**Background**

A university team enters a rescue robot contest. Its operators sit out of sight and drive by radio through a scale model of a collapsed building, clear debris, and bring out a dummy. The team needs a small remote-driven rescue robot with a gripper arm and a camera mast, and will build it in its own workshop.

**Goals**

- Drive at 0.2 m/s, turn on the spot, climb ramps of 25 degrees and steps of 30 mm, and cross uneven rubble.
- Pick up debris of up to 0.2 kg and 50 mm across from the floor just ahead.
- Take a lying dummy aboard, carry it under cover and set it down without squeezing it. Dummies are 200 to 300 mm long, up to 90 mm wide and 50 mm thick, and weigh up to 1 kg.
- Show the operators the way ahead, the grip, and the dummy as it is loaded.
- Run for 12 minutes on a charge at a mean of 77 W.
- Stop all motion at one press. Nothing may restart by itself, and on the steepest ramp the stopped robot may creep at 50 mm/s at most.

**Constraints**

- Stowed in the start area: 700 mm long, 300 mm wide and 450 mm high at most.
- 9 kg at most, without the dummy.
- The team's charger is for 12.8 V packs.
- Indoors and dry, with grit, splinters and frequent knocks.
- One robot a year, middle-priced: sound bought parts are welcome, special orders are not.
- The maker is a student workshop for light metalwork and printing. It can't pay for moulds or press tools, and repairs between runs are done with hand tools.

# The design

## What the course asks

I size for the limits: 9 kg and a 1 kg dummy, so 98 N. The 25 degree ramp takes 98 × sin 25° = 41 N. As the worst knock, one wheel carries all 98 N.

## Three choices that shape the robot

| Choice | Option | Verdict |
|---|---|---|
| Ground gear | Four large wheels | To meet a 30 mm step as well as the pods below, they need 115 mm diameter. At 485 mm length their axles stand 370 mm apart, so the belly grounds on lower crests. |
| | Belts | They bridge gaps best, but need guides and tensioners, and one torn belt stops a whole corner. |
| | **Four swinging pods of three wheels** | Eight wheels on the ground; the longest gap between axles is 172 mm. A wheel comes off with one nut. |
| Dummy | Lift it with the arm | 1 kg at 196 mm is 1.9 N m before the arm's own weight, and the dummy is too wide to grip. |
| | Scoop | Pushes the dummy away. |
| | **Conveyor that runs out at the rear** | Draws the dummy aboard while the robot backs up. |
| Hand | Fixed to the forearm | Its angle at the floor can't be chosen. |
| | **With a wrist** | One more small servo. |

## Pods that climb

Tyres of 60 mm stand 64 mm apart, which leaves 4 mm for rubble to wedge in. The outer wheel is raised by 13 degrees, or 14.4 mm. A 30 mm step then meets it 14.4 mm below its axle, and the push slopes upward at 29 degrees. On an unraised wheel the same edge would push straight back.

The pivot lies at axle height, 18 mm from the inner axle. On the ramp, with the load shared evenly, each pod pulls with 10.3 N; at 30 mm height that is 0.31 N m, against 22.2 N × 18 mm = 0.40 N m that holds the pod down. Above about 39 mm it would tip. Rubber buffers stop the swing at 21 degrees up and 39 down.

Each pod has one gear motor on the climbing wheel's axis. The gearbox is 7 mm off centre with 18.5 mm radius, so it stays inside the 30 mm tyre and a step's edge can't reach it. Left and right motors end 4.8 mm apart, which sets the robot's width.

Five gears of 32 teeth, module 1, fill the 64 mm pitches exactly, and the idlers make all wheels turn alike. At the peak of 1.2 N m a tooth carries 75 N: 75 / (6 × 1 × 0.36) = 35 MPa. Acetal yields at about 65 MPa, but the idlers' moist nylon at about 45, and their teeth bend both ways: their fatigue must be worked out. The 6 mm axles are weakest at their 5 mm clip groove: 98 N × 14.2 mm / 12.3 mm³ = 113 MPa, fit for steel. A sideways skid on that one wheel, at friction 1, would bring it to about 350 MPa, near the steel's yield, so the axles need a stronger, tempered steel.

## A bed that tips by itself

The conveyor is hinged to a carriage that runs 278 mm along slots in two side cheeks, and it lies on two rollers at the rear. The slots rise by 4 degrees. On a level guide the bed would stay level; the rise lifts the hinge until the bed tips 24 degrees and its nose comes within 2 mm of the ground.

A pinion drives the carriage on one side only, which saves a cross shaft but tends to rack it. The shoes therefore span 60 mm, and the guide is greased.

## Torque at each axis

Servos are rated at a third of their stall torque.

| Axis | Needs, N m | Rated / peak |
|---|---|---|
| Pod | 41 × 0.03 / 4 = 0.31 | 0.8 / 1.2 |
| Shoulder | 0.2 × 9.81 × 0.196 = 0.38, plus an estimated 0.43 for the arm | 0.83 / 2.5 |
| Elbow | 0.23, plus 0.14 | 0.83 / 2.5 |
| Wrist | 0.13, plus 0.04 | 0.23 / 0.7 |
| Camera pan, tilt | at most about 0.02 | 0.23 / 0.7 |
| Bed travel | about 0.55, an estimate | 0.83 / 2.5 |
| Belt | (4.0 N slope + 2.7 N friction) × 5.6 mm × 24/18 = 0.05 | 0.23 / 0.7 |

Each arm fork is screwed to the servo's horn on one side and runs on a ball bearing on the other, so the servo's shaft is spared most of the bending. The jaws press with 0.23 / (2 × 0.039) = 3 N; 0.2 kg needs 1.2 N at a friction of 0.8.

## Pieces for a single robot

Nothing may need a mould, so shapes are cut from sheet, bent, sawn, turned, milled or printed.

| Pieces | Material | Process | What it asks |
|---|---|---|---|
| Floor, shelf, pod plates, cheeks | aluminium 5052, 2 and 3 mm | laser | bearing seats reamed |
| Posts, rails, mast | aluminium bar, angle, tube | sawn, drilled | square ends |
| Arm links, battery straps, lamp bracket | aluminium 5052, 2 mm | laser, bent | 2 mm inside radius |
| Top deck | polycarbonate, 3 mm | routed | nylon-patch screws, no liquid thread lock |
| Side and front panels | acrylic, 2 mm | laser | slotted holes for growth |
| Axles, pivot pins, collars, motor gears | steel | turned; gears hobbed | round sections |
| Axle gears; idlers | acetal; nylon | turned, hobbed | unlike plastics in mesh |
| Pivot blocks | aluminium | milled | two dowels set each pod's toe |
| Servo holders, hand, carriage | nylon PA12 | powder printed | threaded inserts, tapping screws |
| Gear cases, guards, stop box | PETG | filament printed | a flat face to print on |
| Bed sides, slider | acetal | laser | tabs and slots |

Bought: motors, servos, bearings, model car wheels, belt, cameras, computer, wireless unit, 6 V converter and battery.

## Power, stop and cables

A 12.8 V, 4 Ah pack hangs under the floor behind a 20 A fuse. The stop button opens a run line that cuts motors and servos and shorts the motor windings; the cameras stay live. Only the start button restores it. All eight servos stalled draw 14.6 A of the converter's 15 A.

Sixteen clips hold the cables, with a loop at each moving joint that they cross. The computer, the control board and one driver board lie open on the deck for quick access, which leaves them exposed to dust.

## Assembly and repair

Pods, bed and shelf are built on the bench. Floor and posts come first; the bed is lowered between the posts, then come shelf, panels and deck. The pods are hung on their pins, then battery, arm and mast follow. An outer pod plate pulls off once wheels, hubs, drive pins, clips and screws are out, and the plastic gears slide off by hand.

## Check against the brief

- **Speed 0.2 m/s:** met; 75 rpm × π × 0.06 m gives 0.24 m/s at rated torque.
- **Ramp 25 degrees:** torque met; grip to be tested, as the front pods carry less on a slope and may tip. At 10.3 N of pull one tips below 0.31 / 0.018 = 17 N, which a centre of gravity 80 mm up already causes; the controller must shift pull to the rear.
- **Step 30 mm, rubble:** to be tested. There is 74 mm under the battery, but only 19 mm under the motors, 18 mm under the pivot blocks and 9 mm under the pods' plates. With one wheel on the step and the next against it, the edge comes within 30 × 30 / 64 = 14 mm of their axles' line. The plates reach 21 mm, so they ground and need slide strips.
- **Turning on the spot:** to be tested. At friction 1 it needs 98 × 0.104 = 10.2 N m, and the rated drive gives 11.8.
- **Debris:** 0.2 kg to be tested, as the straight arm brings the shoulder to its rating. The tips open to 61 mm, but pieces over 40 mm are held by an edge only, so the jaws must be reshaped for 50 mm. They reach the floor up to 35 mm ahead of the tyres, and the controller must keep the hand off the front motors.
- **Dummy:** width met, with 110 mm between the sides; thickness met: as the bed runs in, it has 56 mm under the shelf and 56 − 1.7 = 54 mm under the screw heads. The lamp bracket's two screws go in from below, as their ends would leave only about 50 mm. Length met: the bed has 286 mm, so a 300 mm dummy overhangs by 14 mm. The belt still carries it, as its middle lies 286 − 150 = 136 mm inside the nose. The shelf reaches 10 mm past the rear posts and ends 295 + 10 = 305 mm behind the bed's head; flush with the posts, it would leave 5 mm of the dummy uncovered.
- **Loading 1 kg:** to be tested. The carriage may jam if its grease is neglected. Setting down, with the belt reversed, is to be tested too.
- **Views:** grip and loading met by a hand camera and a panning mast camera (56 degrees down to the bed's nose, of its 60); the way ahead to be tested. The deck alone, without the boards' cover, hides the floor from the mast camera up to about 1.8 m ahead, so the hand camera has to show it.
- **12 minutes:** met; 51 Wh / 77 W is 40 minutes. The mean of 77 W is to be tested.
- **Stop:** met by the circuit for drive and restart; to be tested for the bed on a ramp, as its servo has no brake and needs one if it slides; missed for the arm, which sags without power. Shoulder, elbow and wrist need brakes that close without power; their weight overloads the shoulder servo, so it and the converter must be sized anew. Stop, start, lamp and run line have plugs of four kinds, Molex Mini-Fit, JST PH, JST XH and Molex Micro-Fit, so none fits another's socket. Like plugs could be swapped: the drivers' 12.8 V and the servos' 6 V both use XT30, so the servo rail needs another kind. The circuit would have to be tested after any replugging.
- **Creep 50 mm/s:** about 15 mm/s at 10 kg and without the gears' friction, from 0.27 A × 2.2 ohm / 1.15 V s × 30 mm; to be tested.
- **Size:** met, at about 595 × 246 × 395 mm stowed. A sideways look swings the camera's tail 43 mm past the tyres.
- **9 kg:** to be weighed. The first estimate was 7 kg, but the parts add up to about 7.4 kg without cables, the arm's brakes and the boards' cover.
- **Charger:** met by the 12.8 V pack.
- **Grit and knocks:** missed for the deck's boards, to be tested for the rest. The pods' gears are enclosed; the boards and the bed's guide are open. The deck's boards need a cover that comes off by hand, lets the computer's heat out and stays below the mast camera's lens, so the cables that loop above it must be laid lower.
- **Hand tools:** met for wheels and plastic gears; pressed-in bearings need the workshop, so spares must be kept with theirs fitted.
- **No special orders:** to be checked for the belt, 92 mm wide and 620 mm long.
- **Workshop:** no mould is needed; hobbing and powder printing must be agreed with it.
- **Cost:** not costed; to be priced before release.

The model that follows doesn't have the arm's brakes, the boards' cover, the pods' slide strips, the reshaped jaws, the axles' stronger steel and the servo rail's own kind of plug yet. All must be in it before we release it for building, and the cables have to be laid lower for the cover.

design.py (build123d, millimetres) builds the pieces and their assembly, and ends with product, the parts list, where each made piece names the folder of its shop programs. Its other words: bodies: what moves as one, the first standing still; joins: how the copies of a body hold; joints: a tree, each at 0 in the pose drawn; flexible: thin and springy; stops: copies that meet at the end of a range; couples: gears, screws, belts and cables; followers: pushed along until they touch; rolls: how it runs on the floor; cables: drawn only; order: each copy with the way it comes from, and how far; show: about six seconds of the product at work; along: threaded on before the wire is fixed; carries: the load of its use; yearly: how many are made in a year; spec: the ratings, loads, sizes and flows of such a product; drives: what moves each axis; tools: tool points with their payload. Part 1 of 4:

FILE: design.py
"""Rescue contest robot: an open frame on four swinging three-wheel pods, with a servo arm, a conveyor bed and a camera mast.

The arm is at -x, the bed runs out at +x. Sizes across the robot (names with _Y) count from its middle outward.
"""
import math
from collections import defaultdict

from build123d import *


# ---------------------------------------------------------------- sizes

M2_CLEAR, M25_CLEAR, M3_CLOSE, M3_CLEAR, M3_LOOSE, M4_CLEAR = 2.4, 2.9, 3.1, 3.4, 4, 4.5
SHEET, PLATE = 2, 3  # the two thicknesses of sheet
BEND_R = 2
EDGE = 0.3  # lead-in of seats and spigots
INSERT_D, INSERT_L = 4, 4  # M3 heat-set insert
GRUB_L = 4  # M3 set screw
WASHER_T, M4_WASHER_T = 0.5, 0.8  # ISO 7089

# Frame
POST, POST_X, POST_Y = 15, 182.5, 75
RAIL, RAIL_T, RAIL_GAUGE = 15, 2, 9.5  # angle, and its line of holes from the heel
END_X, SIDE_Y, INNER_Y = POST_X + POST / 2, POST_Y + POST / 2, POST_Y - POST / 2  # faces of the posts
FLOOR_Z, POST_TOP = 106, 278
SHELF_Z = 195.5
DECK_Z = POST_TOP + RAIL_T
FLOOR_TOP, SHELF_TOP, DECK_TOP = FLOOR_Z + PLATE, SHELF_Z + SHEET, DECK_Z + PLATE
FRAME_PLAY = 0.5  # beside plates and rails that lie between posts
POST_TAP = 11  # M4 in each end
POST_HEAD_HOLE = 9  # the posts' screws clamp the rails, not the deck
POST_SIDE_Z, POST_CLIP_Z, POST_CHEEK_Z = (SHELF_Z - RAIL_GAUGE, 219), 141, 160  # M3 across the robot
POST_END_Z = (208, 260)  # M3 along it
RAIL_BOLT_X = (-90, 0, 90)
SHELF_BOLT_X = (RAIL_GAUGE - END_X, 0, END_X - RAIL_GAUGE)
SHELF_BOLT_Y = INNER_Y - RAIL_GAUGE
SHELF_OVER = 10  # past the rear posts, to cover a 300 mm dummy
CORNER_R = 2

# Panels and plates
SIDE_PANEL_Z, FRONT_PANEL_Z, REAR_PANEL_Z = (180, 226), (253, 279), (198, 242)
PANEL_SLOT = 6  # acrylic grows more than the frame
SIGNS = {"Number plate": ((50, 52), (-133, 228)), "Contest plate": ((134, 37), (-28, 222.5)), "Sponsor plate": ((158, 41), (-27, 182))}  # size; x, z of the middle
GUARD_T, GUARD_WING, GUARD_H, CAP_H, GUARD_R = 3, 18, 20, 12, 4

# Pod: u runs from the pivot to the pod's outer end, w upward
TYRE_D, TYRE_W, TYRE_Y, RIM_D = 60, 25, 98, 47
PIVOT_X, PIVOT_Z = 104, TYRE_D / 2  # low and between the ground wheels, so that traction doesn't tip the pod
SWING_UP, SWING_DOWN = 21, 39  # of the outer end
SPOKES, SPOKE_W, SPOKE_T, SPOKE_SUNK = 5, 6, 4, 3
WHEEL_PITCH, CLIMB = 64, 13  # the outer wheel is raised by this angle
MIDDLE = Vector(46, 0)
ALONG = Vector(1, 0).rotate(Axis.Z, CLIMB)
ACROSS = ALONG.rotate(Axis.Z, 90)
INNER, OUTER = MIDDLE - Vector(WHEEL_PITCH, 0), MIDDLE + ALONG * WHEEL_PITCH
IDLERS = ((INNER + MIDDLE) / 2, (MIDDLE + OUTER) / 2)
INNER_PLATE_Y, POD_GAP = 75, 14
GAP_Y = INNER_PLATE_Y + PLATE
OUTER_PLATE_Y = GAP_Y + POD_GAP
POD_FACE_Y = OUTER_PLATE_Y + PLATE
BAND_R, NOSE_R, HUMP_R, HOLLOW_R = 21, 22, 7, 10
CASE_WALL, CASE_SUNK = 1.6, 1.5
SPACER_D = 6
SPACER_OFF = BAND_R - CASE_SUNK - CASE_WALL - SPACER_D / 2 - 0.15
SPACERS = [INNER + Vector(WHEEL_PITCH / 4, k * SPACER_OFF) for k in (-1, 1)] + [
    OUTER - ALONG * WHEEL_PITCH / 4 + ACROSS * SPACER_OFF, MIDDLE + ALONG * WHEEL_PITCH / 4 - ACROSS * 16.8]

# Gear train
MODULE, TEETH, GEAR_W, BACKLASH = 1, 32, 6, 0.2
GEAR_Y = GAP_Y + 2.2
GEAR_L, GEAR_HUB_D, THRUST_D, THRUST_L = 10.6, 13, 10, 1
IDLER_PIN_D, IDLER_PLAY, IDLER_END_PLAY = 8, 0.08, 0.4
SPIGOT_D, SPIGOT_L, SPIGOT_PLAY = 5, 2.6, 0.03
IDLER_PIN_L = POD_GAP - 0.2
DRIVE_PIN_D, DRIVE_PIN_L, PIN_SLOT_W = 2, 12, 2.1
GEAR_SLOT_L, GEAR_SLOT_DEEP = 14, 2.6
GEAR_PIN_Y = GEAR_Y + GEAR_SLOT_DEEP - DRIVE_PIN_D / 2

# Flanged ball bearings: bore, outside, width, flange, its thickness, inner ring
BEARINGS = {"F686": (6, 13, 5, 15, 1.1, 8.2), "F6800": (10, 19, 5, 21, 1.1, 12.9), "F688": (8, 16, 5, 18, 1.1, 10.6), "MF84": (4, 8, 3, 9.2, 0.6, 5.2)}
SEAT_GRIP, SHAFT_PLAY = 0.01, 0.02  # outer rings are pressed in up to their flange, shafts slide in
RING_PLAY = 0.2  # between an inner ring and its E-clip
AXLE_D, STUB_D, PIVOT_D, SHOULDER_D = (sizes[0] for sizes in BEARINGS.values())
AXLE_SEAT_D, STUB_SEAT_D, PIVOT_SEAT_D, FORK_SEAT_D = (sizes[1] - SEAT_GRIP for sizes in BEARINGS.values())
FLANGE_T, FORK_FLANGE_D = BEARINGS["F686"][4], BEARINGS["MF84"][3]

# Axles and hubs: 12 mm model car hexagon on a drive pin, with an M4 nut
CLIP_D, CLIP_T, GROOVE_D, GROOVE_W = 11, 0.7, 5, 0.75  # DIN 6799
CLIP_Y = (INNER_PLATE_Y - FLANGE_T - RING_PLAY - CLIP_T, POD_FACE_Y + FLANGE_T + RING_PLAY)
AXLE_Y, HUB_Y, HUB_L, HUB_AF = INNER_PLATE_Y - 3.5, TYRE_Y + 8, 5, 12
HUB_PIN_Y, WEB_Y, WEB_T = HUB_Y + DRIVE_PIN_D / 2, HUB_Y + HUB_L, 3
STUD_D, STUD_PITCH, STUD_Y, STUD_END_Y = 4, 0.7, WEB_Y - 0.5, WEB_Y + 9.5
RELIEF_D, RELIEF_W, STUD_LEAD = 3, 1.5, 0.5

# Gear motor, 37 x 73 mm, with encoder
MOTOR_D, MOTOR_GEARS, MOTOR_CAN, MOTOR_CAN_L, MOTOR_ENCODER = 37, 26.5, 34.5, 30.7, 15.4
MOTOR_OFF, MOTOR_RING, MOTOR_TAP, MOTOR_BOSS, MOTOR_BOSS_H = 7, 31, 3, 12, 6
MOTOR_SHAFT, MOTOR_FLAT, MOTOR_SHAFT_L, MOTOR_FLAT_L = 6, 5.5, 22, 15.5
MOTOR_AT = OUTER - ACROSS * MOTOR_OFF
MOTOR_SCREWS = [MOTOR_AT + ALONG.rotate(Axis.Z, a) * MOTOR_RING / 2 for a in (30, 150, 270)]
MOTOR_OUTLET = Vector(0, 14, -MOTOR_GEARS - MOTOR_CAN_L - 8)  # of its moulded lead, from the middle of the cap
STUB_HUB_D, STUB_Y, STUB_END_Y = 12.6, OUTER_PLATE_Y - FLANGE_T - 0.3, HUB_Y - 0.5  # motor gear
STUB_RECESS_D, STUB_RECESS, GRUB_Y = 14, 2.3, GEAR_Y + GEAR_W + 2.1
STUB_BORE_Y, CHIP_ROOM = INNER_PLATE_Y + MOTOR_SHAFT_L + 0.8, 4  # its bore has the shaft's D; the pilot hole runs on for the broach's chips
STUB_PILOT_D = 2 * MOTOR_FLAT - MOTOR_SHAFT

# Pivot
BLOCK_W, BLOCK_T, BLOCK_Y, BLOCK_TAP = 24, 20, 48.5, 11
BLOCK_SLOT, BLOCK_SLOT_AT = (40, 13), 36  # lightens it
BLOCK_SCREWS, BLOCK_DOWELS = [(k * 7, k * 5) for k in (-1, 1)], [(k * 7.5, k * -5.5) for k in (-1, 1)]  # the dowels set the pod's toe
DOWEL_D, DOWEL_L, DOWEL_SEAT_D, DOWEL_HOLE = 3, 10, 2.99, 3.05  # ISO 2338, pressed into the block
PIVOT_PIN_Y, PIVOT_FLANGE_D, PIVOT_STEP_D, PIVOT_STEP_L = BLOCK_Y - 10.5, 20, 10.4, 0.4
PIVOT_STEP_Y = BLOCK_Y + BLOCK_T + FLANGE_T
PIVOT_SCREWS = [Vector(7, 0).rotate(Axis.Z, a) for a in (60, 120, 240, 300)]  # M3 through the inner plate, between the gears' hubs
COLLAR_D, COLLAR_L, COLLAR_NOSE_L, COLLAR_GRUB = 16, 8, 1, 4.5
COLLAR_Y = BLOCK_Y - FLANGE_T
WAIST_D, WAIST_W = 7, 4
STOP_RADIUS, STOP_L, BUFFER_D, BUFFER_L = 38, 15, 9, 9
STOP_ANGLE = math.degrees(math.acos((BLOCK_W + BUFFER_D) / 2 / STOP_RADIUS))  # where a buffer meets the block
STOPS = [Vector(STOP_RADIUS, 0).rotate(Axis.Z, a) for a in (STOP_ANGLE - SWING_UP, 180 - STOP_ANGLE + SWING_DOWN)]

# Battery
BATTERY = (140, 70, 28)
PAD, PAD_T, PAD_SQUEEZE = (130, 60), 3, 1
STRAP_W, STRAP_X, STRAP_SCREW_Y, STRAP_END_Y = 16, 56, 49, 57
LIP_W, LIP_H, LIP_X = 24, 14, BATTERY[0] / 2 + 0.5 - STRAP_X  # holds the battery's end
STRAP_Y, STRAP_H = BATTERY[1] / 2 + 0.5, BATTERY[2] + PAD_T - PAD_SQUEEZE
CLINCH_HOLE = 4.2
BATTERY_PLUG, BATTERY_POLES = (24, 15.5, 8), 7.2  # mated XT60 pair
BATTERY_PLUG_AT = Vector(-20, 47, FLOOR_Z - BATTERY_PLUG[2] / 2)
FUSE_HOLDER, FUSE_CAP, FUSE_AT = (28, 11, 13), (18, 16, 11), Vector(4, BATTERY[1] / 2, 83)  # in the pack's plus lead, on its side

# Servos: the ears' underside is z = 0, the output is z, the longer end lies at -x
BIG = dict(long=40.4, wide=20, ears=54.5, pitch=49.5, rows=(-5, 5), hole=4.2, up=10, axis=10.1, collar=13, collar_h=1.6, spline=5.9,
           top=17, horn=20, horn_t=3, boss=6, circle=14, screw=3, screws=4, post=8, pilot=2.3, cradle=20, lead=-1, grommet=3)  # low-profile standard servo
SMALL = dict(long=22.8, wide=12.2, ears=32.3, pitch=27.8, rows=(0,), hole=2.3, up=6.8, axis=6.1, collar=11.6, collar_h=4, spline=4.8,
             top=15, horn=12.2, horn_t=2.5, boss=4, circle=9, screw=2, screws=2, post=5, pilot=1.7, cradle=14, lead=1, grommet=0.3)  # micro servo
SERVO_DOWN, EAR_T, SERVO_PLAY, LEAD_Z = 16, 2.5, 0.3, -12
HORN_BOSS_H, HORN_BOSS_PLAY = 1.2, 0.05  # the horn's boss centres what is screwed to it
GROMMET, LEAD_SLOT_W, PILOT_DEPTH = (4.5, 3), 4, 8.5
CRADLE_BACK, CRADLE_R, FORK_BACK = -21.3, 4, -24
FORK_PIN_L, FORK_PIN_THREAD = 6, 4  # shoulder screw 4 x 6, on which the fork's bearing floats
BIG_FORK, SMALL_FORK = (BIG["top"] - FORK_BACK) / 2, (SMALL["top"] - FORK_BACK) / 2  # half of a fork's inside width
BIG_MID, SMALL_MID = BIG["top"] - BIG_FORK, SMALL["top"] - SMALL_FORK

# Dummy bed: a conveyor that runs out along a rising guide, tips over two rollers until its nose meets the ground, and draws the dummy aboard.
# The guide's and the carriage's sizes count from the bed's hinge, along the guide and square to it.
BED_HINGE, GUIDE_RISE, BED_TRAVEL = Vector(-152, 0, 125), 4, 278
CHEEK_Y, CHEEK_FRONT_Z, CHEEK_TOP, CHEEK_BAND = INNER_Y - PLATE, 168, 180, 38
CHEEK_TABS, CHEEK_TAB_L, CHEEK_NOTCH, TAB_PLAY = (-140, 0, 140), 12, (26, 3), 0.2  # tabs in the floor; notches over the pivot blocks' screws
WINDOW_Z, WINDOW_PITCH, WINDOW_RIB, WINDOWS, WINDOW_START = (5, 27), 23, 5, 12, 8  # the zigzag between the guide and the rack
GUIDE_W, SHOES, SHOE_L, SHOE_PLAY = 8, ((-22, -12), (28, 38)), 4, 0.2  # the slot lies just below the hinge; shoes far apart, as the pinion drives on one side
BEAM_X, BEAM_Z, CARRIAGE_Y, CARRIAGE_EAR_T, CARRIAGE_BOSS_R = (-22, -8), (-10, 2), CHEEK_Y - 0.3, 3.7, 6
BEAM_GROOVE, BEAM_CLIP = (3, 5), (-12, -8)  # way of the two servos' leads, and their clip
PINION_AT, PINION_TEETH, BED_GEAR_W = Vector(-13, 0, 16), 24, 4
RACK_X, RACK_W, RACK_H, RACK_SCREWS, RACK_SCREW_UP = (-22, 274), 8, 10, (-5, 70, 145, 220), 5  # its width keeps the pinion's screw heads off the cheek
RACK_Y, RACK_Z = CHEEK_Y - RACK_W, PINION_AT.Z + MODULE * PINION_TEETH / 2
BED_FEED = math.pi * MODULE * PINION_TEETH / 360  # mm a degree
BED_L, BED_Y, BED_SIDE_T, BED_R, BED_H, BED_SLOPE_X = 333, 55, 5, 6.5, 24, (42, 255)
ROD_D, ROD_HOLE, ROD_Y = 6, 6.1, CARRIAGE_Y - 0.4
ROD_CLIP_Y = BED_Y - RING_PLAY - CLIP_T
ROLLER_D, ROLLER_X, ROLLER_Y, CROWN, CROWN_Y = 10, (32, BED_L), 48.5, 0.2, 25  # crowned, so that the belt tracks
ROLLER_SEAT_D, ROLLER_GRIP, ROLLER_END_PLAY, JOURNAL_D, JOURNAL_PLAY = 6, 0.03, 0.3, 4, 0.1  # the gear's seat is knurled
BELT_W, BELT_T = 92, 1.2  # elastic, stretched 2 % onto the rollers
BELT_TEETH, BELT_SERVO_ANGLE = (24, 18), 135  # on the servo and on the roller
BELT_SERVO_AT = Vector(ROLLER_X[0], 0, 0) + Vector(MODULE * sum(BELT_TEETH) / 2, 0, 0).rotate(Axis.Y, -BELT_SERVO_ANGLE)
TIE_D, TIE_X, TIE_TAP = 6, (70, 190, 305), 9
SLIDER_X, SLIDER_TABS, SLIDER_TAB_L, SLIDER_SLOT_W = (44, BED_L - 6), (130, 245), 20, 3.6
HEAD_X, HEAD_Z, HEAD_SCREWS = (40, 47), (8, BED_H), (12, 20)
REST_D, REST_FLANGE_D, REST_L, REST_FLANGE_L, REST_X = 10, 14, 9.6, 4, 166  # the rollers that the bed rests on
REST_Z = BED_HINGE.Z - BED_R - REST_D / 2
FLOOR_CUT = (REST_X - 8, CHEEK_Y + 1)  # where the bed dips through the floor: x, y

# Arm
SHOULDER = Vector(-200, 0, 180)
UPPER_ARM, FOREARM, FOREARM_LEAN, HAND = 80, 52, 5, 64
ELBOW = SHOULDER - Vector(UPPER_ARM, 0, 0)
DOWN_FOREARM = Vector(0, 0, -1).rotate(Axis.Y, FOREARM_LEAN)
WRIST = ELBOW + DOWN_FOREARM * FOREARM
CRADLE_TOP, CRADLE_NOSE = SHELF_Z - SHOULDER.Z, 10
CRADLE_SCREWS = (-SHOULDER.X + SHELF_BOLT_X[0], 33.5)  # behind the servo's axis
FORK_R, BAR_W, BAR_OVER, YOKE_X = 11.5, 16, 4, (20, 52)  # the channel reaches past the elbow cradle's rear screw
ARM_CLIP = (30, 5)  # x, z on the far ear
FOREARM_WEB, FOOT_T, FOOT_SCREW, FOOT_END = 23, 5.2, 6, 7
WRIST_FOOT = FOREARM - FOREARM_WEB - SHEET
PRINTED_FORK_T, PRINTED_FORK_R = 3, 8
PALM_X, PALM_Y, PALM_R, PALM_BRIDGE_X = (13.5, 49), 19.5, 3, 23
FINGER_X, FINGER_MODULE, FINGER_TEETH, FINGER_T, FINGER_BACKLASH, JAW_OPEN = 25, 1.5, 15, 7.7, 0.3, 44  # gear sectors
FINGER_Y, FINGER_L, FINGER_TOP = FINGER_MODULE * FINGER_TEETH / 2, HAND - FINGER_X, 1
JAW_T, JAW_H, JAW_R, JAW_PAD_L, JAW_PAD_T, JAW_GAP = 4.5, 28, 1.5, 7.5, 2, 0.6
JAW_CANTS = (42, 12)  # two rubber pads in a V, from the tip back: the tip hooks behind what is held
FINGER_BOSS_D, LONG_INSERT_L = 10, 6
SHOULDER_L, SHOULDER_THREAD, SHOULDER_HOLE, SHOULDER_PLAY = 10, 7, 4.1, 0.2  # shoulder screw 4 x 10, for the idle finger and the bed's rests
PALM_Z = (FINGER_TOP - FINGER_T - SHOULDER_PLAY + SHOULDER_L, FINGER_TOP + SMALL["top"] - EAR_T)  # the jaw servo hangs in it by its ears
SCOPE_D, SCOPE_L, SCOPE_WALL, SCOPE_SEAT_L, SCOPE_LIP = 8, 24, 1.5, 14, (7, 1)  # hand camera: it goes into its seat from behind
SCOPE_AT, SCOPE_DIP, SCOPE_TURN = Vector(46, -8.5, 22), 26, 14  # it looks between the pads

# Mast and camera head
MAST, MAST_WALL, MAST_Z = 15, 1.5, (135, 268)
MAST_AT = Vector(END_X + MAST / 2, -POST_Y, 0)
PAN_FLOOR, PLUG_L, PLUG_PLAY = 3, 22, 0.3
MAST_ACCESS = 7.5  # the screws pass the outer wall, so that they don't crush the tube
PAN_Z = MAST_Z[1] + PAN_FLOOR + SERVO_PLAY + SERVO_DOWN
TILT_FLOOR, TILT_SINK, TILT_FLOOR_END, TIE_SLOT = 5.4, 2.2, 6, (1.6, 3)  # a cable tie holds the head's leads
TILT_DROP = SMALL["wide"] / 2 + SERVO_PLAY + TILT_FLOOR
TILT = MAST_AT + Vector(0, 0, PAN_Z + SMALL["top"] + TILT_DROP)
BRIDGE_Z, BRIDGE_T, CAMERA_SCREW_Y = 17, 3, 7
CAMERA_HEAD, CAMERA_X, CAMERA_TAIL, LENS_D, LENS_L = (44, 28, 15), -3, (66, 15, 11), 11, 5

# Boards: size, and where each plug stands
BOARD_T, BOARD_R, BOARD_MARGIN, BOARD_HOLE, STANDOFF_L = 1.6, 3, 4, 3.2, 10
DRIVER_BOARD, CONTROL_BOARD, POWER_BOARD = (80, 70), (108, 68), (120, 80)
DRIVER_PLUGS = {"supply": (0, -29), "motor 1": (-22, -29), "motor 2": (22, -29), "signal": (0, 29)}
DRIVER_LINES = ("ENC_B1", "ENC_A1", "IN1_1", "IN2_1", "RUN", "GND", "IN1_2", "IN2_2", "ENC_A2", "ENC_B2")  # cores of the cable to the control board
SERVO_NAMES = ("pan", "tilt", "belt", "bed", "jaws", "wrist", "elbow", "shoulder")
CONTROL_PLUGS = {"supply": (-48, -16), "usb": (53, 0), "front": (26, 27), "rear": (-8, 27), "run": (-38, 27),
                 **{name: (11 * k - 38.5, -28) for k, name in enumerate(SERVO_NAMES)}}
POWER_PLUGS = {"battery": (-12, -31), "switch": (12, -31), "front": (-52, -16), "rear": (-42, -16), "converter": (-52, 2), "lamp": (-41, 2),
               "stop": (53, -12), "start": (53, -2), "run": (-12, 32), "computer": (38, 32), "wireless": (22, 32)}
PLUG_H = 6
BOARD_SPOTS = {"front driver": ((-122, 0), SHELF_TOP, -90), "rear driver": ((-144, 22), DECK_TOP, 90),
               "control": ((-37, -24), DECK_TOP, 180), "power": ((40, 4), SHELF_TOP, 0)}  # middle, what it stands on, turn
CONVERTER, CONVERTER_AT, TERMINAL = (48, 36), (-53, 22), (8, 10, 10)  # 6 V module on the shelf
CONVERTER_HOLES = [(i * (CONVERTER[0] / 2 - 3), j * (CONVERTER[1] / 2 - 3)) for i in (-1, 1) for j in (-1, 1)]
COMPUTER, COMPUTER_AT, COMPUTER_LIFT = (85, 56), (14, 40), 12
COMPUTER_HOLES = [(x, y) for x in (-19, 39) for y in (-24.5, 24.5)]  # Raspberry Pi pattern, 58 x 49
COMPUTER_PORTS = {"lan": (-18, 21, 16, 13.5), "usb 1": (1, 17, 13, 16), "usb 2": (19, 17, 13, 16)}  # y, depth, width, height
PORT_X, HEADER_AT = -45, (10, -24.5)
RADIO, RADIO_AT, RADIO_SOCKETS, AERIAL_D, AERIAL_L = (66, 54, 22), (142, -24), (-12, 10), 6, 72
DECK_SLOTS, DECK_SLOT = [(-99, 24), (26, -22)], (40, 14)  # cable ways

# Cables and their nylon P-clips, each on an M3 with a washer
MAIN_D, CABLE_D, LEAD_D = 8, 5, 2.3  # battery cable; multi-core cables; servo and camera leads, of which three fill a small clip
P_CLIP_W, P_CLIP_T, P_CLIP_HOLE, P_CLIP_SCREW, P_CLIP_END = 10, 1.2, 4.4, 8, 13  # the last two count from the cable's skin
DECK_CLIPS = [(-98, -54.5), (44, -54.5)]
FLOOR_CLIPS = {"front near": (-183, -57.5), "front far": (-183, 57.5), "rear": (133, -40)}  # under the floor

# Stop and start button, main switch and lamp
BUTTON_AT, BUTTON_D, BUTTON_HOLE, BUTTON_TRAVEL, BUTTON_COLLAR, BUTTON_RISE, BUTTON_DEEP = Vector(132, 44), 16, 16.2, 4, 11, 36, 34
STOP_BOX, STOP_BOX_H, STOP_WALL, STOP_BOX_R, STOP_BOSS_D = 41, 40, 2, 5, 8
STOP_BOX_SCREWS = [Vector(i, j) * (STOP_BOX / 2 - STOP_BOX_R) for i in (-1, 1) for j in (-1, 1)]
STOP_LID, STOP_LID_PLAY = (74, 13.4), 0.5  # length, height
STOP_LID_T = 3.4  # bears a blow of 200 N
SWITCH_CUT, SWITCH_EASE, SWITCH_AT = (28.5, 22), 0.2, (46, 224)  # rocker switch in the rear panel
SWITCH_RIM, SWITCH_DEEP, SWITCH_TILT, SWITCH_TAB, SWITCH_TABS = (31, 25, 2.2), 17, 8, (0.8, 6.3, 9), (0, 10)
START_D, START_HOLE, START_HEAD, START_KNOB, START_TRAVEL, START_DEEP, START_AT = 12, 12.2, (14, 1.5), (9, 2), 1.5, (12, 18, 23), (8, 227)  # in the rear panel
START_TABS = (-2.5, 2.5)
LAMP_D, LAMP_HOLE, LAMP_DEEP, LAMP_AT = 22, 22.3, 42, (126, 257)
BRACKET_X, BRACKET_Y, BRACKET_TOP, BRACKET_FOOT = (60, 150), -64, 276, 24
BRACKET_BOLTS = [(72, -46), (138, -46)]

BASE, HANG = (Align.CENTER, Align.CENTER, Align.MIN), (Align.CENTER, Align.CENTER, Align.MAX)
BOTH = (-1, 1)


# ---------------------------------------------------------------- shared sketches

def polar(radius, degrees):
    return Vector(radius, 0).rotate(Axis.Z, degrees)


def belt_outline(*circles):
    """What a belt encloses that runs anticlockwise round (centre, radius); a negative radius is a hollow corner."""
    circles = [(Vector(c), r) for c, r in circles]
    pairs = list(zip(circles, circles[1:] + circles[:1]))
    normals = [math.degrees(math.atan2((q - p).Y, (q - p).X) - math.acos((r - s) / (q - p).length)) for (p, r), (q, s) in pairs]
    with BuildSketch() as outline:
        with BuildLine():
            for ((p, r), (q, s)), a, b in zip(pairs, normals, normals[1:] + normals[:1]):
                turn = (b - a) % 360 if s > 0 else -((a - b) % 360)
                Line(p + polar(r, a), q + polar(s, a))
                ThreePointArc(q + polar(s, a), q + polar(s, a + turn / 2), q + polar(s, b))
        make_face()
    return outline.sketch


def gear_outline(teeth, backlash, phase=0, module=MODULE):
    """Involute teeth of 20 degrees; one stands at the angle phase."""
    pitch = module * teeth / 2
    base, root, tip = pitch * math.cos(math.radians(20)), pitch - 1.25 * module, pitch + module
    involute = lambda r: math.tan(a := math.acos(min(base / r, 1))) - a
    half = lambda r: math.degrees((math.pi * module / 2 - backlash) / 2 / pitch + involute(pitch) - involute(r))
    step = 360 / teeth
    with BuildSketch() as gear:
        with BuildLine():
            for a in (phase + k * step for k in range(teeth)):
                ThreePointArc(*[polar(r, a - half(r)) for r in (root, pitch, tip)])
                ThreePointArc(*[polar(tip, a + k * half(tip)) for k in (-1, 0, 1)])
                ThreePointArc(*[polar(r, a + half(r)) for r in (tip, pitch, root)])
                ThreePointArc(polar(root, a + half(root)), polar(root, a + step / 2), polar(root, a + step - half(root)))
        make_face()
    return gear.sketch


def shaft_section(start, *steps):
    """Half section of a stepped shaft along z: each step is (diameter, where it ends)."""
    points, z = [(0, 0)], 0
    for d, end in steps:
        points += [(d / 2, z), (d / 2, z := end - start)]
    with BuildSketch(Plane.XZ) as section:
        Polygon(*points, (0, z), align=None)
    return section.sketch


def clip_grooves(heights):
    """Half section of the grooves for E-clips that lie at these heights on a shaft along z."""
    with BuildSketch(Plane.XZ) as grooves:
        with Locations(*[(GROOVE_D / 2, z + (CLIP_T - GROOVE_W) / 2) for z in heights]):
            Rectangle(CLIP_D, GROOVE_W, align=Align.MIN)
    return grooves.sketch


def bent_section(plane, points, radius=BEND_R):
    """Section of bent sheet with square bends: points run along the middle of its thickness."""
    points = [Vector(p) for p in points]
    ways = [(b - a).normalized() for a, b in zip(points, points[1:])]
    lefts = [Vector(-w.Y, w.X) * SHEET / 2 for w in ways]
    shifts = [lefts[0], *[a + b for a, b in zip(lefts, lefts[1:])], lefts[-1]]
    with BuildSketch(plane) as section:
        Polygon(*[p - s for p, s in zip(points, shifts)], *[p + s for p, s in zip(points, shifts)][::-1], align=None)
        for p, s, a, b in zip(points[1:], shifts[1:], ways, ways[1:]):
            inward = s * a.cross(b).Z
            fillet(section.vertices().sort_by_distance(p - inward)[0], radius + SHEET)
            fillet(section.vertices().sort_by_distance(p + inward)[0], radius)
    return section.sketch


def rims(part, diameter, z=None):
    """The round edges of that diameter, at height z if given."""
    return [e for e in part.edges().filter_by(GeomType.CIRCLE) if abs(2 * e.radius - diameter) < 1e-4 and (z is None or abs(e.arc_center.Z - z) < 1e-4)]


def board_holes(size):
    return [Vector(i * (size[0] / 2 - BOARD_MARGIN), j * (size[1] / 2 - BOARD_MARGIN)) for i in BOTH for j in BOTH]


def standoff_spots(name):
    middle, _, turn = BOARD_SPOTS[name]
    size = {"control": CONTROL_BOARD, "power": POWER_BOARD}.get(name, DRIVER_BOARD)
    return [Vector(middle) + hole.rotate(Axis.Z, turn) for hole in board_holes(size)]


def ear_holes(servo):
    middle = servo["axis"] - servo["long"] / 2
    return [(middle + k * servo["pitch"] / 2, y) for k in BOTH for y in servo["rows"]]


def horn_holes(servo):
    return [polar(servo["circle"] / 2, 360 * k / servo["screws"] + (45 if servo is BIG else 0)) for k in range(servo["screws"])]


def lead_root(servo):
    return Vector(servo["axis"] + (servo["lead"] - 1) * servo["long"] / 2, 0, LEAD_Z)


def cradle_ends(servo):
    return servo["axis"] - servo["long"] - SERVO_PLAY - servo["post"], servo["axis"] + SERVO_PLAY + servo["post"]


# ---------------------------------------------------------------- frame

def make_post():
    with BuildPart() as post:
        Box(POST, POST, POST_TOP - FLOOR_TOP, align=BASE)
        with Locations(Location((0, 0, POST_TOP - FLOOR_TOP)), Location((0, 0, 0), (180, 0, 0))):
            Hole(2, POST_TAP)
        with Locations(*[Location((0, 0, z - FLOOR_TOP), (90, 0, 0)) for z in (POST_CLIP_Z, POST_CHEEK_Z, *POST_SIDE_Z)],
                       *[Location((0, 0, z - FLOOR_TOP), (0, 90, 0)) for z in POST_END_Z]):
            Hole(1.5)
    return post.part


def angle_section():
    with BuildSketch(Plane.YZ) as section:
        Rectangle(RAIL, RAIL_T, align=Align.MIN)
        Rectangle(RAIL_T, RAIL, align=Align.MIN)
    return section.sketch


def make_side_rail():
    with BuildPart() as rail:
        extrude(angle_section(), amount=END_X, both=True)
        with Locations(*[(k * POST_X, RAIL_GAUGE) for k in BOTH]):
            Hole(M4_CLEAR / 2)
        with Locations(*[(x, RAIL_GAUGE) for x in RAIL_BOLT_X]):
            Hole(M3_CLEAR / 2)
    return rail.part


def make_shelf_rail():
    with BuildPart() as rail:
        extrude(angle_section(), amount=END_X, both=True)
        with Locations(*[(x, RAIL_GAUGE) for x in SHELF_BOLT_X], *[Location((k * POST_X, 0, RAIL_GAUGE), (90, 0, 0)) for k in BOTH]):
            Hole(M3_CLEAR / 2)
    return rail.part


def make_cross_rail():
    with BuildPart() as rail:
        extrude(angle_section(), amount=INNER_Y - FRAME_PLAY, both=True)
        with Locations(*[(k * SHELF_BOLT_Y, RAIL_GAUGE) for k in (-1, 0, 1)]):
            Hole(M3_CLEAR / 2)
    return rail.part


CLINCH_SPOTS = [(i * STRAP_X, j * STRAP_SCREW_Y) for i in BOTH for j in BOTH]
RAIL_BOLTS = [(x, j * POST_Y) for x in RAIL_BOLT_X for j in BOTH]
POSTS = [(i * POST_X, j * POST_Y) for i in BOTH for j in BOTH]
BLOCKS = [Vector(i * PIVOT_X, j * (BLOCK_Y + BLOCK_T / 2)) for i in BOTH for j in BOTH]


def make_floor():
    with BuildPart() as floor:
        with BuildSketch():
            RectangleRounded(2 * END_X, 2 * (SIDE_Y - FRAME_PLAY), CORNER_R)
            with Locations((FLOOR_CUT[0], 0)):
                RectangleRounded(END_X, 2 * FLOOR_CUT[1], CORNER_R, align=(Align.MIN, Align.CENTER), mode=Mode.SUBTRACT)
            with Locations(*[(x, j * (CHEEK_Y + PLATE / 2)) for x in CHEEK_TABS for j in BOTH]):
                Rectangle(CHEEK_TAB_L + 2 * TAB_PLAY, PLATE + TAB_PLAY, mode=Mode.SUBTRACT)
        extrude(amount=PLATE)
        with Locations(*RAIL_BOLTS, *FLOOR_CLIPS.values()):
            Hole(M3_CLEAR / 2)
        with Locations(*POSTS, *[block + spot for block in BLOCKS for spot in BLOCK_SCREWS]):
            Hole(M4_CLEAR / 2)
        with Locations(*[block + spot for block in BLOCKS for spot in BLOCK_DOWELS]):
            Hole(DOWEL_HOLE / 2)
        with Locations(*CLINCH_SPOTS):
            Hole(CLINCH_HOLE / 2)
    return floor.part


def make_shelf():
    with BuildPart() as shelf:
        with BuildSketch():
            with Locations((SHELF_OVER / 2, 0)):
                RectangleRounded(2 * END_X + SHELF_OVER, 2 * (INNER_Y - FRAME_PLAY), CORNER_R)
        extrude(amount=SHEET)
        with Locations(*[(x, j * SHELF_BOLT_Y) for x in SHELF_BOLT_X for j in BOTH], *[(SHOULDER.X + x, 0) for x in CRADLE_SCREWS],
                       (SHELF_BOLT_X[-1], 0), *standoff_spots("power"), *standoff_spots("front driver"), *BRACKET_BOLTS):
            Hole(M3_CLEAR / 2)
        with Locations(*[Vector(CONVERTER_AT) + s for s in CONVERTER_HOLES]):
            Hole(M25_CLEAR / 2)
    return shelf.part


DECK_HOLES = {
    POST_HEAD_HOLE: POSTS,
    M3_CLEAR: [*RAIL_BOLTS, *standoff_spots("rear driver"), *standoff_spots("control"), *[BUTTON_AT + s for s in STOP_BOX_SCREWS], *DECK_CLIPS],
    M25_CLEAR: [Vector(COMPUTER_AT) + s for s in COMPUTER_HOLES]}


def make_top_deck():
    with BuildPart() as deck:
        with BuildSketch():
            RectangleRounded(2 * END_X, 2 * (SIDE_Y + RAIL_T), CORNER_R)
            with Locations(*DECK_SLOTS):
                SlotOverall(*DECK_SLOT, rotation=90, mode=Mode.SUBTRACT)
            with Locations(BUTTON_AT):
                SlotOverall(DECK_SLOT[0] / 2, DECK_SLOT[1], rotation=90, mode=Mode.SUBTRACT)
        extrude(amount=PLATE)
        for diameter, spots in DECK_HOLES.items():
            with Locations(*spots):
                Hole(diameter / 2)
    return deck.part


def panel_outline(half, heights, screws):
    """A panel across two posts, its lower edge on y = 0."""
    with BuildSketch() as panel:
        RectangleRounded(2 * half, heights[1] - heights[0], CORNER_R, align=(Align.CENTER, Align.MIN))
        with Locations(*[(k * (half - POST / 2), z - heights[0]) for k in BOTH for z in screws]):
            SlotOverall(PANEL_SLOT, M3_CLEAR, mode=Mode.SUBTRACT)
    return panel.sketch


def make_side_panel():
    with BuildPart() as panel:
        extrude(panel_outline(END_X, SIDE_PANEL_Z, POST_SIDE_Z), amount=SHEET)
    return panel.part


def make_front_panel():
    with BuildPart() as panel:
        extrude(panel_outline(SIDE_Y, FRONT_PANEL_Z, POST_END_Z[1:]), amount=SHEET)
    return panel.part


def make_rear_panel():
    with BuildPart() as panel:
        extrude(panel_outline(SIDE_Y - FRAME_PLAY, REAR_PANEL_Z, POST_END_Z[:1]), amount=SHEET)
        with Locations((SWITCH_AT[0], SWITCH_AT[1] - REAR_PANEL_Z[0])):
            Box(SWITCH_CUT[0] + SWITCH_EASE, SWITCH_CUT[1], SHEET, align=BASE, mode=Mode.SUBTRACT)
        with Locations((START_AT[0], START_AT[1] - REAR_PANEL_Z[0])):
            Hole(START_HOLE / 2)
    return panel.part


def sign(name):
    with BuildPart() as plate:
        with BuildSketch():
            RectangleRounded(*SIGNS[name][0], 1)
        extrude(amount=SHEET)
    return plate.part


def make_number_plate():
    return sign("Number plate")


def make_contest_plate():
    return sign("Contest plate")


def make_sponsor_plate():
    return sign("Sponsor plate")


def corner_section():
    """Wraps the corner at the origin of what lies at +x, +y."""
    with BuildSketch() as corner:
        with Locations((-GUARD_T, -GUARD_T)):
            Rectangle(GUARD_WING + GUARD_T, GUARD_WING + GUARD_T, align=Align.MIN)
        fillet(corner.vertices().sort_by_distance((0, 0, 0))[0], GUARD_R)
    return corner.sketch


def make_corner_guard():
    with BuildPart() as guard:
        extrude(corner_section(), amount=GUARD_H / 2, both=True)
        Box(GUARD_WING, GUARD_WING, GUARD_H, align=(Align.MIN, Align.MIN, Align.CENTER), mode=Mode.SUBTRACT)
        with Locations(Location((RAIL_GAUGE, 0, 0), (90, 0, 0))):
            Hole(M3_CLEAR / 2)
    return guard.part


def make_corner_cap():
    with BuildPart() as cap:
        extrude(corner_section(), amount=GUARD_T)
        extrude(corner_section(), amount=-CAP_H)
        Box(GUARD_WING, GUARD_WING, CAP_H, align=(Align.MIN, Align.MIN, Align.MAX), mode=Mode.SUBTRACT)
        with Locations((RAIL_GAUGE, RAIL_GAUGE)):
            Hole(POST_HEAD_HOLE / 2)
    return cap.part


def make_battery_strap():
    y, z = STRAP_Y + SHEET / 2, -STRAP_H - SHEET / 2
    half = [(STRAP_END_Y, -SHEET / 2), (y, -SHEET / 2), (y, z)]
    with BuildPart() as strap:
        extrude(bent_section(Plane.YZ, [(-u, v) for u, v in half] + half[::-1]), amount=STRAP_W / 2, both=True)
        extrude(bent_section(Plane.XZ, [(0, z), (LIP_X + SHEET / 2, z), (LIP_X + SHEET / 2, LIP_H - STRAP_H)]), amount=LIP_W / 2, both=True)
        with Locations(*[(0, k * STRAP_SCREW_Y) for k in BOTH]):
            Hole(M3_LOOSE / 2)
    return strap.part


def make_battery_pad():
    with BuildPart() as pad:
        with BuildSketch():
            RectangleRounded(*PAD, 3)
        extrude(amount=PAD_T)
    return pad.part


def make_lamp_bracket():
    """The origin is the lower edge of its outer face, at its front end."""
    with BuildPart() as bracket:
        extrude(bent_section(Plane.YZ, [(SHEET / 2, BRACKET_TOP - SHELF_TOP), (SHEET / 2, SHEET / 2), (BRACKET_FOOT, SHEET / 2)]),
                amount=BRACKET_X[1] - BRACKET_X[0], dir=(1, 0, 0))
        fillet(bracket.edges().filter_by(Axis.Y).group_by(Axis.Z)[-1], 2 * CORNER_R)
        with Locations(*[(x - BRACKET_X[0], y - BRACKET_Y) for x, y in BRACKET_BOLTS]):
            Hole(M3_CLEAR / 2)
        with Locations(Location((LAMP_AT[0] - BRACKET_X[0], 0, LAMP_AT[1] - SHELF_TOP), (90, 0, 0))):
            Hole(LAMP_HOLE / 2)
    return bracket.part


def make_stop_box():
    with BuildPart() as box:
        with BuildSketch():
            RectangleRounded(STOP_BOX, STOP_BOX, STOP_BOX_R)
            RectangleRounded(STOP_BOX - 2 * STOP_WALL, STOP_BOX - 2 * STOP_WALL, STOP_BOX_R - STOP_WALL, mode=Mode.SUBTRACT)
            with Locations(*STOP_BOX_SCREWS):
                Circle(STOP_BOSS_D / 2)
                Circle(BIG["pilot"] / 2, mode=Mode.SUBTRACT)
        extrude(amount=STOP_BOX_H)
    return box.part


def make_stop_lid():
    """The button's seat is the origin; the lid reaches forward over the box."""
    (long, high), wide = STOP_LID, STOP_BOX + 2 * (STOP_WALL + STOP_LID_PLAY)
    with BuildPart() as lid:
        with BuildSketch() as outline:
            with Locations(((wide - long) / 2, 0)):
                RectangleRounded(long, wide, STOP_BOX_R + STOP_WALL)
        extrude(amount=-high)
        chamfer(lid.edges().group_by(Axis.Z)[-1], 1)
        with BuildSketch(Plane.XY.offset(-high)):
            offset(outline.sketch, -STOP_WALL)
        extrude(amount=high - STOP_LID_T, mode=Mode.SUBTRACT)
        Hole(BUTTON_HOLE / 2)
        with Locations(*STOP_BOX_SCREWS):
            Hole(M3_CLEAR / 2)
    return lid.part


# ---------------------------------------------------------------- pod

def pod_plate(seats):
    """Its middle plane is z = 0; seats are (spot, diameter) of the reamed holes."""
    hollow = MIDDLE + ALONG * 22 + ACROSS * (BAND_R + HOLLOW_R)
    with BuildPart() as plate:
        extrude(belt_outline((INNER, BAND_R), (MIDDLE, BAND_R), (MOTOR_AT, NOSE_R), (OUTER, BAND_R), (hollow, -HOLLOW_R),
                             (STOPS[0], HUMP_R), (STOPS[1], HUMP_R)), amount=PLATE / 2, both=True)
        for spot, diameter in seats:
            with Locations(spot):
                Hole(diameter / 2)
        chamfer([e for d in {d for _, d in seats} for e in rims(plate, d)], EDGE)
        with Locations(*SPACERS, *STOPS):
            Hole(M3_CLEAR / 2)
    return plate.part


PLATE_SEATS = [(INNER, AXLE_SEAT_D), (MIDDLE, AXLE_SEAT_D), *[(spot, SPIGOT_D) for spot in IDLERS]]
INNER_SEATS, OUTER_SEATS = PLATE_SEATS + [(Vector(), SPIGOT_D), (OUTER, MOTOR_BOSS + 0.1)], PLATE_SEATS + [(OUTER, STUB_SEAT_D)]


def make_inner_plate():
    with BuildPart() as plate:
        add(pod_plate(INNER_SEATS))
        with Locations(*MOTOR_SCREWS, *PIVOT_SCREWS):
            Hole(M3_CLEAR / 2)
    return plate.part


def make_outer_plate():
    return pod_plate(OUTER_SEATS)


def case_outline(inset):
    hollow = MIDDLE + polar((BAND_R + HOLLOW_R) / math.cos(math.radians(CLIMB / 2)), 90 + CLIMB / 2)
    return belt_outline((INNER, BAND_R - inset), (MIDDLE, BAND_R - inset), (MOTOR_AT, NOSE_R - inset), (OUTER, BAND_R - inset), (hollow, -HOLLOW_R - inset))


def make_gear_case():
    with BuildPart() as case:
        extrude(case_outline(CASE_SUNK), amount=IDLER_PIN_L / 2, both=True)
        extrude(case_outline(CASE_SUNK + CASE_WALL), amount=POD_GAP, both=True, mode=Mode.SUBTRACT)
    return case.part


def make_pod_spacer():
    with BuildPart() as spacer:
        Cylinder(SPACER_D / 2, POD_GAP, align=BASE)
        chamfer(rims(spacer, SPACER_D), EDGE)
        Hole(1.5)
    return spacer.part


ACROSS_X = (0, 90, 0)


def make_axle():
    with BuildPart() as axle:
        revolve(shaft_section(AXLE_Y, (AXLE_D - SHAFT_PLAY, STUD_Y), (RELIEF_D, STUD_Y + RELIEF_W), (STUD_D, STUD_END_Y)))
        chamfer(rims(axle, AXLE_D - SHAFT_PLAY), EDGE)
        chamfer(rims(axle, STUD_D, STUD_END_Y - AXLE_Y), STUD_LEAD)
        revolve(clip_grooves([y - AXLE_Y for y in CLIP_Y]), mode=Mode.SUBTRACT)
        with Locations(*[Location((0, 0, y - AXLE_Y), ACROSS_X) for y in (GEAR_PIN_Y, HUB_PIN_Y)]):
            Hole(PIN_SLOT_W / 2)
    return axle.part


def make_axle_gear():
    with BuildPart() as gear:
        revolve(shaft_section(0, (GEAR_HUB_D, GEAR_L - THRUST_L), (THRUST_D, GEAR_L)))
        extrude(gear_outline(TEETH, BACKLASH), amount=GEAR_W)
        Hole(AXLE_D / 2)
        chamfer(rims(gear, AXLE_D), EDGE)
        with BuildSketch():
            SlotOverall(GEAR_SLOT_L, PIN_SLOT_W)
        extrude(amount=GEAR_SLOT_DEEP, mode=Mode.SUBTRACT)
    return gear.part


IDLER_Z = (GAP_Y + IDLER_END_PLAY / 2 - GEAR_Y, OUTER_PLATE_Y - IDLER_END_PLAY / 2 - GEAR_Y)


def make_idler():
    with BuildPart() as gear:
        extrude(gear_outline(TEETH, BACKLASH), amount=GEAR_W)
        with Locations((0, 0, IDLER_Z[0])):
            Cylinder(GEAR_HUB_D / 2, IDLER_Z[1] - IDLER_Z[0], align=BASE)
        Hole(IDLER_PIN_D / 2)
        chamfer(rims(gear, IDLER_PIN_D), EDGE)
    return gear.part


def make_idler_pin():
    with BuildPart() as pin:
        Cylinder((IDLER_PIN_D - IDLER_PLAY) / 2, IDLER_PIN_L)
        Cylinder((SPIGOT_D - SPIGOT_PLAY) / 2, IDLER_PIN_L + 2 * SPIGOT_L)
        chamfer([e for k in BOTH for e in rims(pin, SPIGOT_D - SPIGOT_PLAY, k * (IDLER_PIN_L / 2 + SPIGOT_L))] + rims(pin, IDLER_PIN_D - IDLER_PLAY), EDGE)
    return pin.part


def motor_shaft_section():
    with BuildSketch() as section:
        Circle(MOTOR_SHAFT / 2)
        with Locations((MOTOR_FLAT - MOTOR_SHAFT / 2, 0)):
            Rectangle(MOTOR_SHAFT, MOTOR_SHAFT, align=(Align.MIN, Align.CENTER), mode=Mode.SUBTRACT)
    return section.sketch


def make_motor_gear():
    """The gear on the motor's shaft, in one with the climbing wheel's axle. The D carries the torque; the set screw takes up its play."""
    with BuildPart() as gear:
        revolve(shaft_section(GEAR_Y, (STUB_HUB_D, STUB_Y), (STUB_D - SHAFT_PLAY, STUB_END_Y), (AXLE_D - SHAFT_PLAY, STUD_Y),
                              (RELIEF_D, STUD_Y + RELIEF_W), (STUD_D, STUD_END_Y)))
        chamfer(rims(gear, STUB_D - SHAFT_PLAY, STUB_END_Y - GEAR_Y) + rims(gear, AXLE_D - SHAFT_PLAY, STUD_Y - GEAR_Y), EDGE)
        chamfer(rims(gear, STUD_D, STUD_END_Y - GEAR_Y), STUD_LEAD)
        extrude(gear_outline(TEETH, BACKLASH), amount=GEAR_W)
        Cylinder(STUB_RECESS_D / 2, STUB_RECESS, align=BASE, mode=Mode.SUBTRACT)
        Cylinder(STUB_PILOT_D / 2, STUB_BORE_Y - GEAR_Y + CHIP_ROOM, align=BASE, mode=Mode.SUBTRACT)
        chamfer(rims(gear, STUB_PILOT_D, STUB_RECESS), (MOTOR_SHAFT - STUB_PILOT_D) / 2 + EDGE)
        extrude(motor_shaft_section(), amount=STUB_BORE_Y - GEAR_Y, mode=Mode.SUBTRACT)
        with Locations(Location((0, 0, GRUB_Y - GEAR_Y), ACROSS_X)):
            Cylinder(1.5, STUB_HUB_D, align=BASE, mode=Mode.SUBTRACT)
        with Locations(Location((0, 0, HUB_PIN_Y - GEAR_Y), ACROSS_X)):
            Hole(PIN_SLOT_W / 2)
    return gear.part


def make_wheel_hub():
    with BuildPart() as hub:
        with BuildSketch():
            RegularPolygon(HUB_AF / 2, 6, major_radius=False)
        extrude(amount=HUB_L)
        Hole(AXLE_D / 2)
        chamfer(rims(hub, AXLE_D), EDGE)
        Box(2 * HUB_AF, PIN_SLOT_W, DRIVE_PIN_D, align=BASE, mode=Mode.SUBTRACT)  # across the corners, so that the rim shuts the pin in
    return hub.part

def make_pivot_block():
    """The pivot is z, the floor lies at +y."""
    top = Plane((0, FLOOR_Z - PIVOT_Z, 0), x_dir=(1, 0, 0), z_dir=(0, 1, 0))
    with BuildPart() as block:
        with BuildSketch():
            Circle(BLOCK_W / 2)
            Rectangle(BLOCK_W, FLOOR_Z - PIVOT_Z, align=(Align.CENTER, Align.MIN))
            with Locations((0, BLOCK_SLOT_AT)):
                SlotOverall(*BLOCK_SLOT, rotation=90, mode=Mode.SUBTRACT)
        extrude(amount=BLOCK_T / 2, both=True)
        Hole(PIVOT_SEAT_D / 2)
        chamfer(rims(block, PIVOT_SEAT_D), EDGE)
        with Locations(top):
            with Locations(*BLOCK_SCREWS):
                Hole(2, BLOCK_TAP)
            with Locations(*BLOCK_DOWELS):
                Hole(DOWEL_SEAT_D / 2, DOWEL_L - PLATE)
    return block.part


def make_pivot_pin():
    """Its flange is screwed to the pod's inner plate, in which its spigot centres it."""
    spigot, end = SPIGOT_D - SPIGOT_PLAY, INNER_PLATE_Y + SPIGOT_L
    with BuildPart() as pin:
        revolve(shaft_section(PIVOT_PIN_Y, (PIVOT_D - SHAFT_PLAY, PIVOT_STEP_Y), (PIVOT_STEP_D, PIVOT_STEP_Y + PIVOT_STEP_L), (PIVOT_FLANGE_D, INNER_PLATE_Y), (spigot, end)))
        chamfer(rims(pin, PIVOT_D - SHAFT_PLAY, 0), STUD_LEAD)
        chamfer(rims(pin, spigot, end - PIVOT_PIN_Y), EDGE)
        with BuildSketch(Plane.XZ):
            with Locations((WAIST_D / 2, COLLAR_Y - COLLAR_GRUB - PIVOT_PIN_Y)):
                Rectangle(PIVOT_D, WAIST_W, align=(Align.MIN, Align.CENTER))
        revolve(mode=Mode.SUBTRACT)
        with Locations(*PIVOT_SCREWS):
            Hole(1.5)
    return pin.part


def make_pivot_collar():
    """Its nose, which bears on the inner ring, is at z = 0."""
    with BuildPart() as collar:
        revolve(shaft_section(0, (PIVOT_STEP_D, COLLAR_NOSE_L), (COLLAR_D, COLLAR_L)))
        Hole(PIVOT_D / 2)
        chamfer(rims(collar, COLLAR_D) + rims(collar, PIVOT_D), EDGE)
        with Locations(Location((0, 0, COLLAR_GRUB), ACROSS_X)):
            Cylinder(1.5, COLLAR_D, align=BASE, mode=Mode.SUBTRACT)
    return collar.part


def make_stop_buffer():
    with BuildPart() as buffer:
        Cylinder(BUFFER_D / 2, BUFFER_L, align=BASE)
        Hole(SPACER_D / 2)
    return buffer.part


# ---------------------------------------------------------------- arm and camera head

def cradle(servo, back, start=None):
    """A back plate, and a post under each of the servo's ears; in the servo's own coordinates. The servo slides in from +y."""
    first, last = cradle_ends(servo)
    first = first if start is None else start
    with BuildPart() as holder:
        with BuildSketch(Plane.XY.offset(back)) as outline:
            with Locations(((first + last) / 2, 0)):
                Rectangle(last - first, servo["cradle"])
            fillet(outline.vertices().group_by(Axis.X)[-1], CRADLE_R if servo is BIG else 2)
        extrude(amount=-back)
        with Locations((servo["axis"] - servo["long"] / 2, 0, 0)):
            Box(servo["long"] + 2 * SERVO_PLAY, 2 * servo["cradle"], SERVO_DOWN + SERVO_PLAY, align=HANG, mode=Mode.SUBTRACT)
        with Locations(lead_root(servo)):
            with Locations((0, -GROMMET[0] / 2 - SERVO_PLAY)):
                Box(2 * servo["post"] + 1, servo["cradle"], LEAD_SLOT_W, align=(Align.CENTER, Align.MIN, Align.CENTER), mode=Mode.SUBTRACT)
        with Locations(*ear_holes(servo)):
            Hole(servo["pilot"] / 2, PILOT_DEPTH)
    return holder.part


def pivot_hole():
    """For the insert that carries a fork's shoulder screw: it goes in as far as the step."""
    with BuildPart() as hole:
        with Locations((0, 0, CRADLE_BACK)):
            Cylinder(INSERT_D / 2, INSERT_L, align=BASE)
            Cylinder(M3_CLOSE / 2, -CRADLE_BACK, align=BASE)
    return hole.part


def make_servo_cradle():
    """Shoulder and elbow: it hangs by its wall, which lies at -y."""
    first = cradle_ends(BIG)[0]
    with BuildPart() as holder:
        add(cradle(BIG, CRADLE_BACK))
        with Locations((first, -CRADLE_TOP, CRADLE_BACK)):
            Box(CRADLE_NOSE - first, CRADLE_TOP - BIG["wide"] / 2 - SERVO_PLAY, BIG_MID + BAR_W / 2 - CRADLE_BACK, align=Align.MIN)
            Box(CRADLE_NOSE - first, CRADLE_TOP, -SERVO_DOWN - SERVO_PLAY - CRADLE_BACK, align=Align.MIN)
            Box(BIG["post"], CRADLE_TOP - BIG["wide"] / 2, -CRADLE_BACK, align=Align.MIN)
        with Locations(*[Location((-x, -CRADLE_TOP, BIG_MID), (90, 0, 0)) for x in CRADLE_SCREWS]):
            Hole(INSERT_D / 2, CRADLE_TOP - BIG["wide"] / 2)
        add(pivot_hole(), mode=Mode.SUBTRACT)
    return holder.part


def make_wrist_cradle():
    """It stands on the forearm by its foot, which lies at -x."""
    with BuildPart() as holder:
        add(cradle(SMALL, CRADLE_BACK, -WRIST_FOOT))
        with Locations((-WRIST_FOOT, 0, 0)):
            Box(FOOT_T, SMALL["cradle"], FOOT_END, align=(Align.MIN, Align.CENTER, Align.MIN))
        with Locations(*[Location((-WRIST_FOOT, 0, SMALL_MID + k * FOOT_SCREW), (0, -90, 0)) for k in BOTH]):
            Hole(INSERT_D / 2, FOOT_T)
        add(pivot_hole(), mode=Mode.SUBTRACT)
    return holder.part


def make_tilt_cradle():
    """It lies on the pan servo's horn with its floor, at -y."""
    first, last = cradle_ends(SMALL)
    with BuildPart() as holder:
        add(cradle(SMALL, CRADLE_BACK))
        with Locations((first, -TILT_DROP, CRADLE_BACK)):
            Box(last - first, TILT_FLOOR, TILT_FLOOR_END - CRADLE_BACK, align=Align.MIN)
        with Locations(*[Location((0, TILT_FLOOR - TILT_DROP, SMALL_MID + spot.X), (-90, 0, 0)) for spot in horn_holes(SMALL)]):
            CounterBoreHole(M2_CLEAR / 2, 2.1, TILT_SINK, TILT_FLOOR)
        with Locations(Location((0, -TILT_DROP, SMALL_MID), (90, 0, 0))):
            Hole(SMALL["boss"] / 2, TILT_FLOOR)
        with Locations((first + 3, -TILT_DROP, TILT_FLOOR_END / 2)):
            Box(TIE_SLOT[0], 2 * TILT_FLOOR, TIE_SLOT[1], mode=Mode.SUBTRACT)
        add(pivot_hole(), mode=Mode.SUBTRACT)
    return holder.part


def make_pan_bracket():
    """Its plug sits in the mast; the upper mast screw clamps it to the wall at -y."""
    back, plug = MAST_Z[1] - PAN_Z, MAST - 2 * MAST_WALL - PLUG_PLAY
    with BuildPart() as holder:
        add(cradle(SMALL, back))
        with Locations((0, -PLUG_PLAY / 2, back)):
            Box(plug, plug, PLUG_L, align=HANG)
        chamfer(holder.edges().group_by(Axis.Z)[0], 1)
        with Locations(Location((0, 0, POST_END_Z[1] - PAN_Z), (90, 0, 0))):
            Hole(M3_CLEAR / 2)
    return holder.part


def make_mast():
    with BuildPart() as mast:
        with BuildSketch():
            Rectangle(MAST, MAST)
            Rectangle(MAST - 2 * MAST_WALL, MAST - 2 * MAST_WALL, mode=Mode.SUBTRACT)
        extrude(amount=MAST_Z[1] - MAST_Z[0])
        with Locations(*[Location((0, 0, z - MAST_Z[0]), ACROSS_X) for z in POST_END_Z]):
            Hole(M3_CLEAR / 2)
            Cylinder(MAST_ACCESS / 2, MAST, align=BASE, mode=Mode.SUBTRACT)
    return mast.part


def ear_outline():
    """An ear of the upper arm below its bend, as seen from the side."""
    top = CRADLE_TOP - BEND_R
    with BuildSketch() as ear:
        add(belt_outline(((0, 0), FORK_R), ((YOKE_X[1] - 4, FORK_R - 4), 4)))
        with Locations((YOKE_X[0], FORK_R - 4)):
            Rectangle(YOKE_X[1] - YOKE_X[0], top - FORK_R + 4, align=Align.MIN)
    return ear.sketch


def bar_outline():
    """The flat back of the upper arm, between its bends."""
    with BuildSketch() as bar:
        with Locations((YOKE_X[0], 0)):
            Rectangle(YOKE_X[1] - YOKE_X[0], 2 * (BIG_FORK - BEND_R), align=(Align.MIN, Align.CENTER))
            Rectangle(UPPER_ARM + BAR_OVER - YOKE_X[0], BAR_W, align=(Align.MIN, Align.CENTER))
        fillet([v for v in bar.vertices() if abs(v.Y) < BAR_W / 2 + 0.1], 5)
    return bar.sketch


def horn_pattern(servo, clear):
    with BuildSketch() as holes:
        Circle(servo["boss"] / 2)
        with Locations(*horn_holes(servo)):
            Circle(clear / 2)
    return holes.sketch
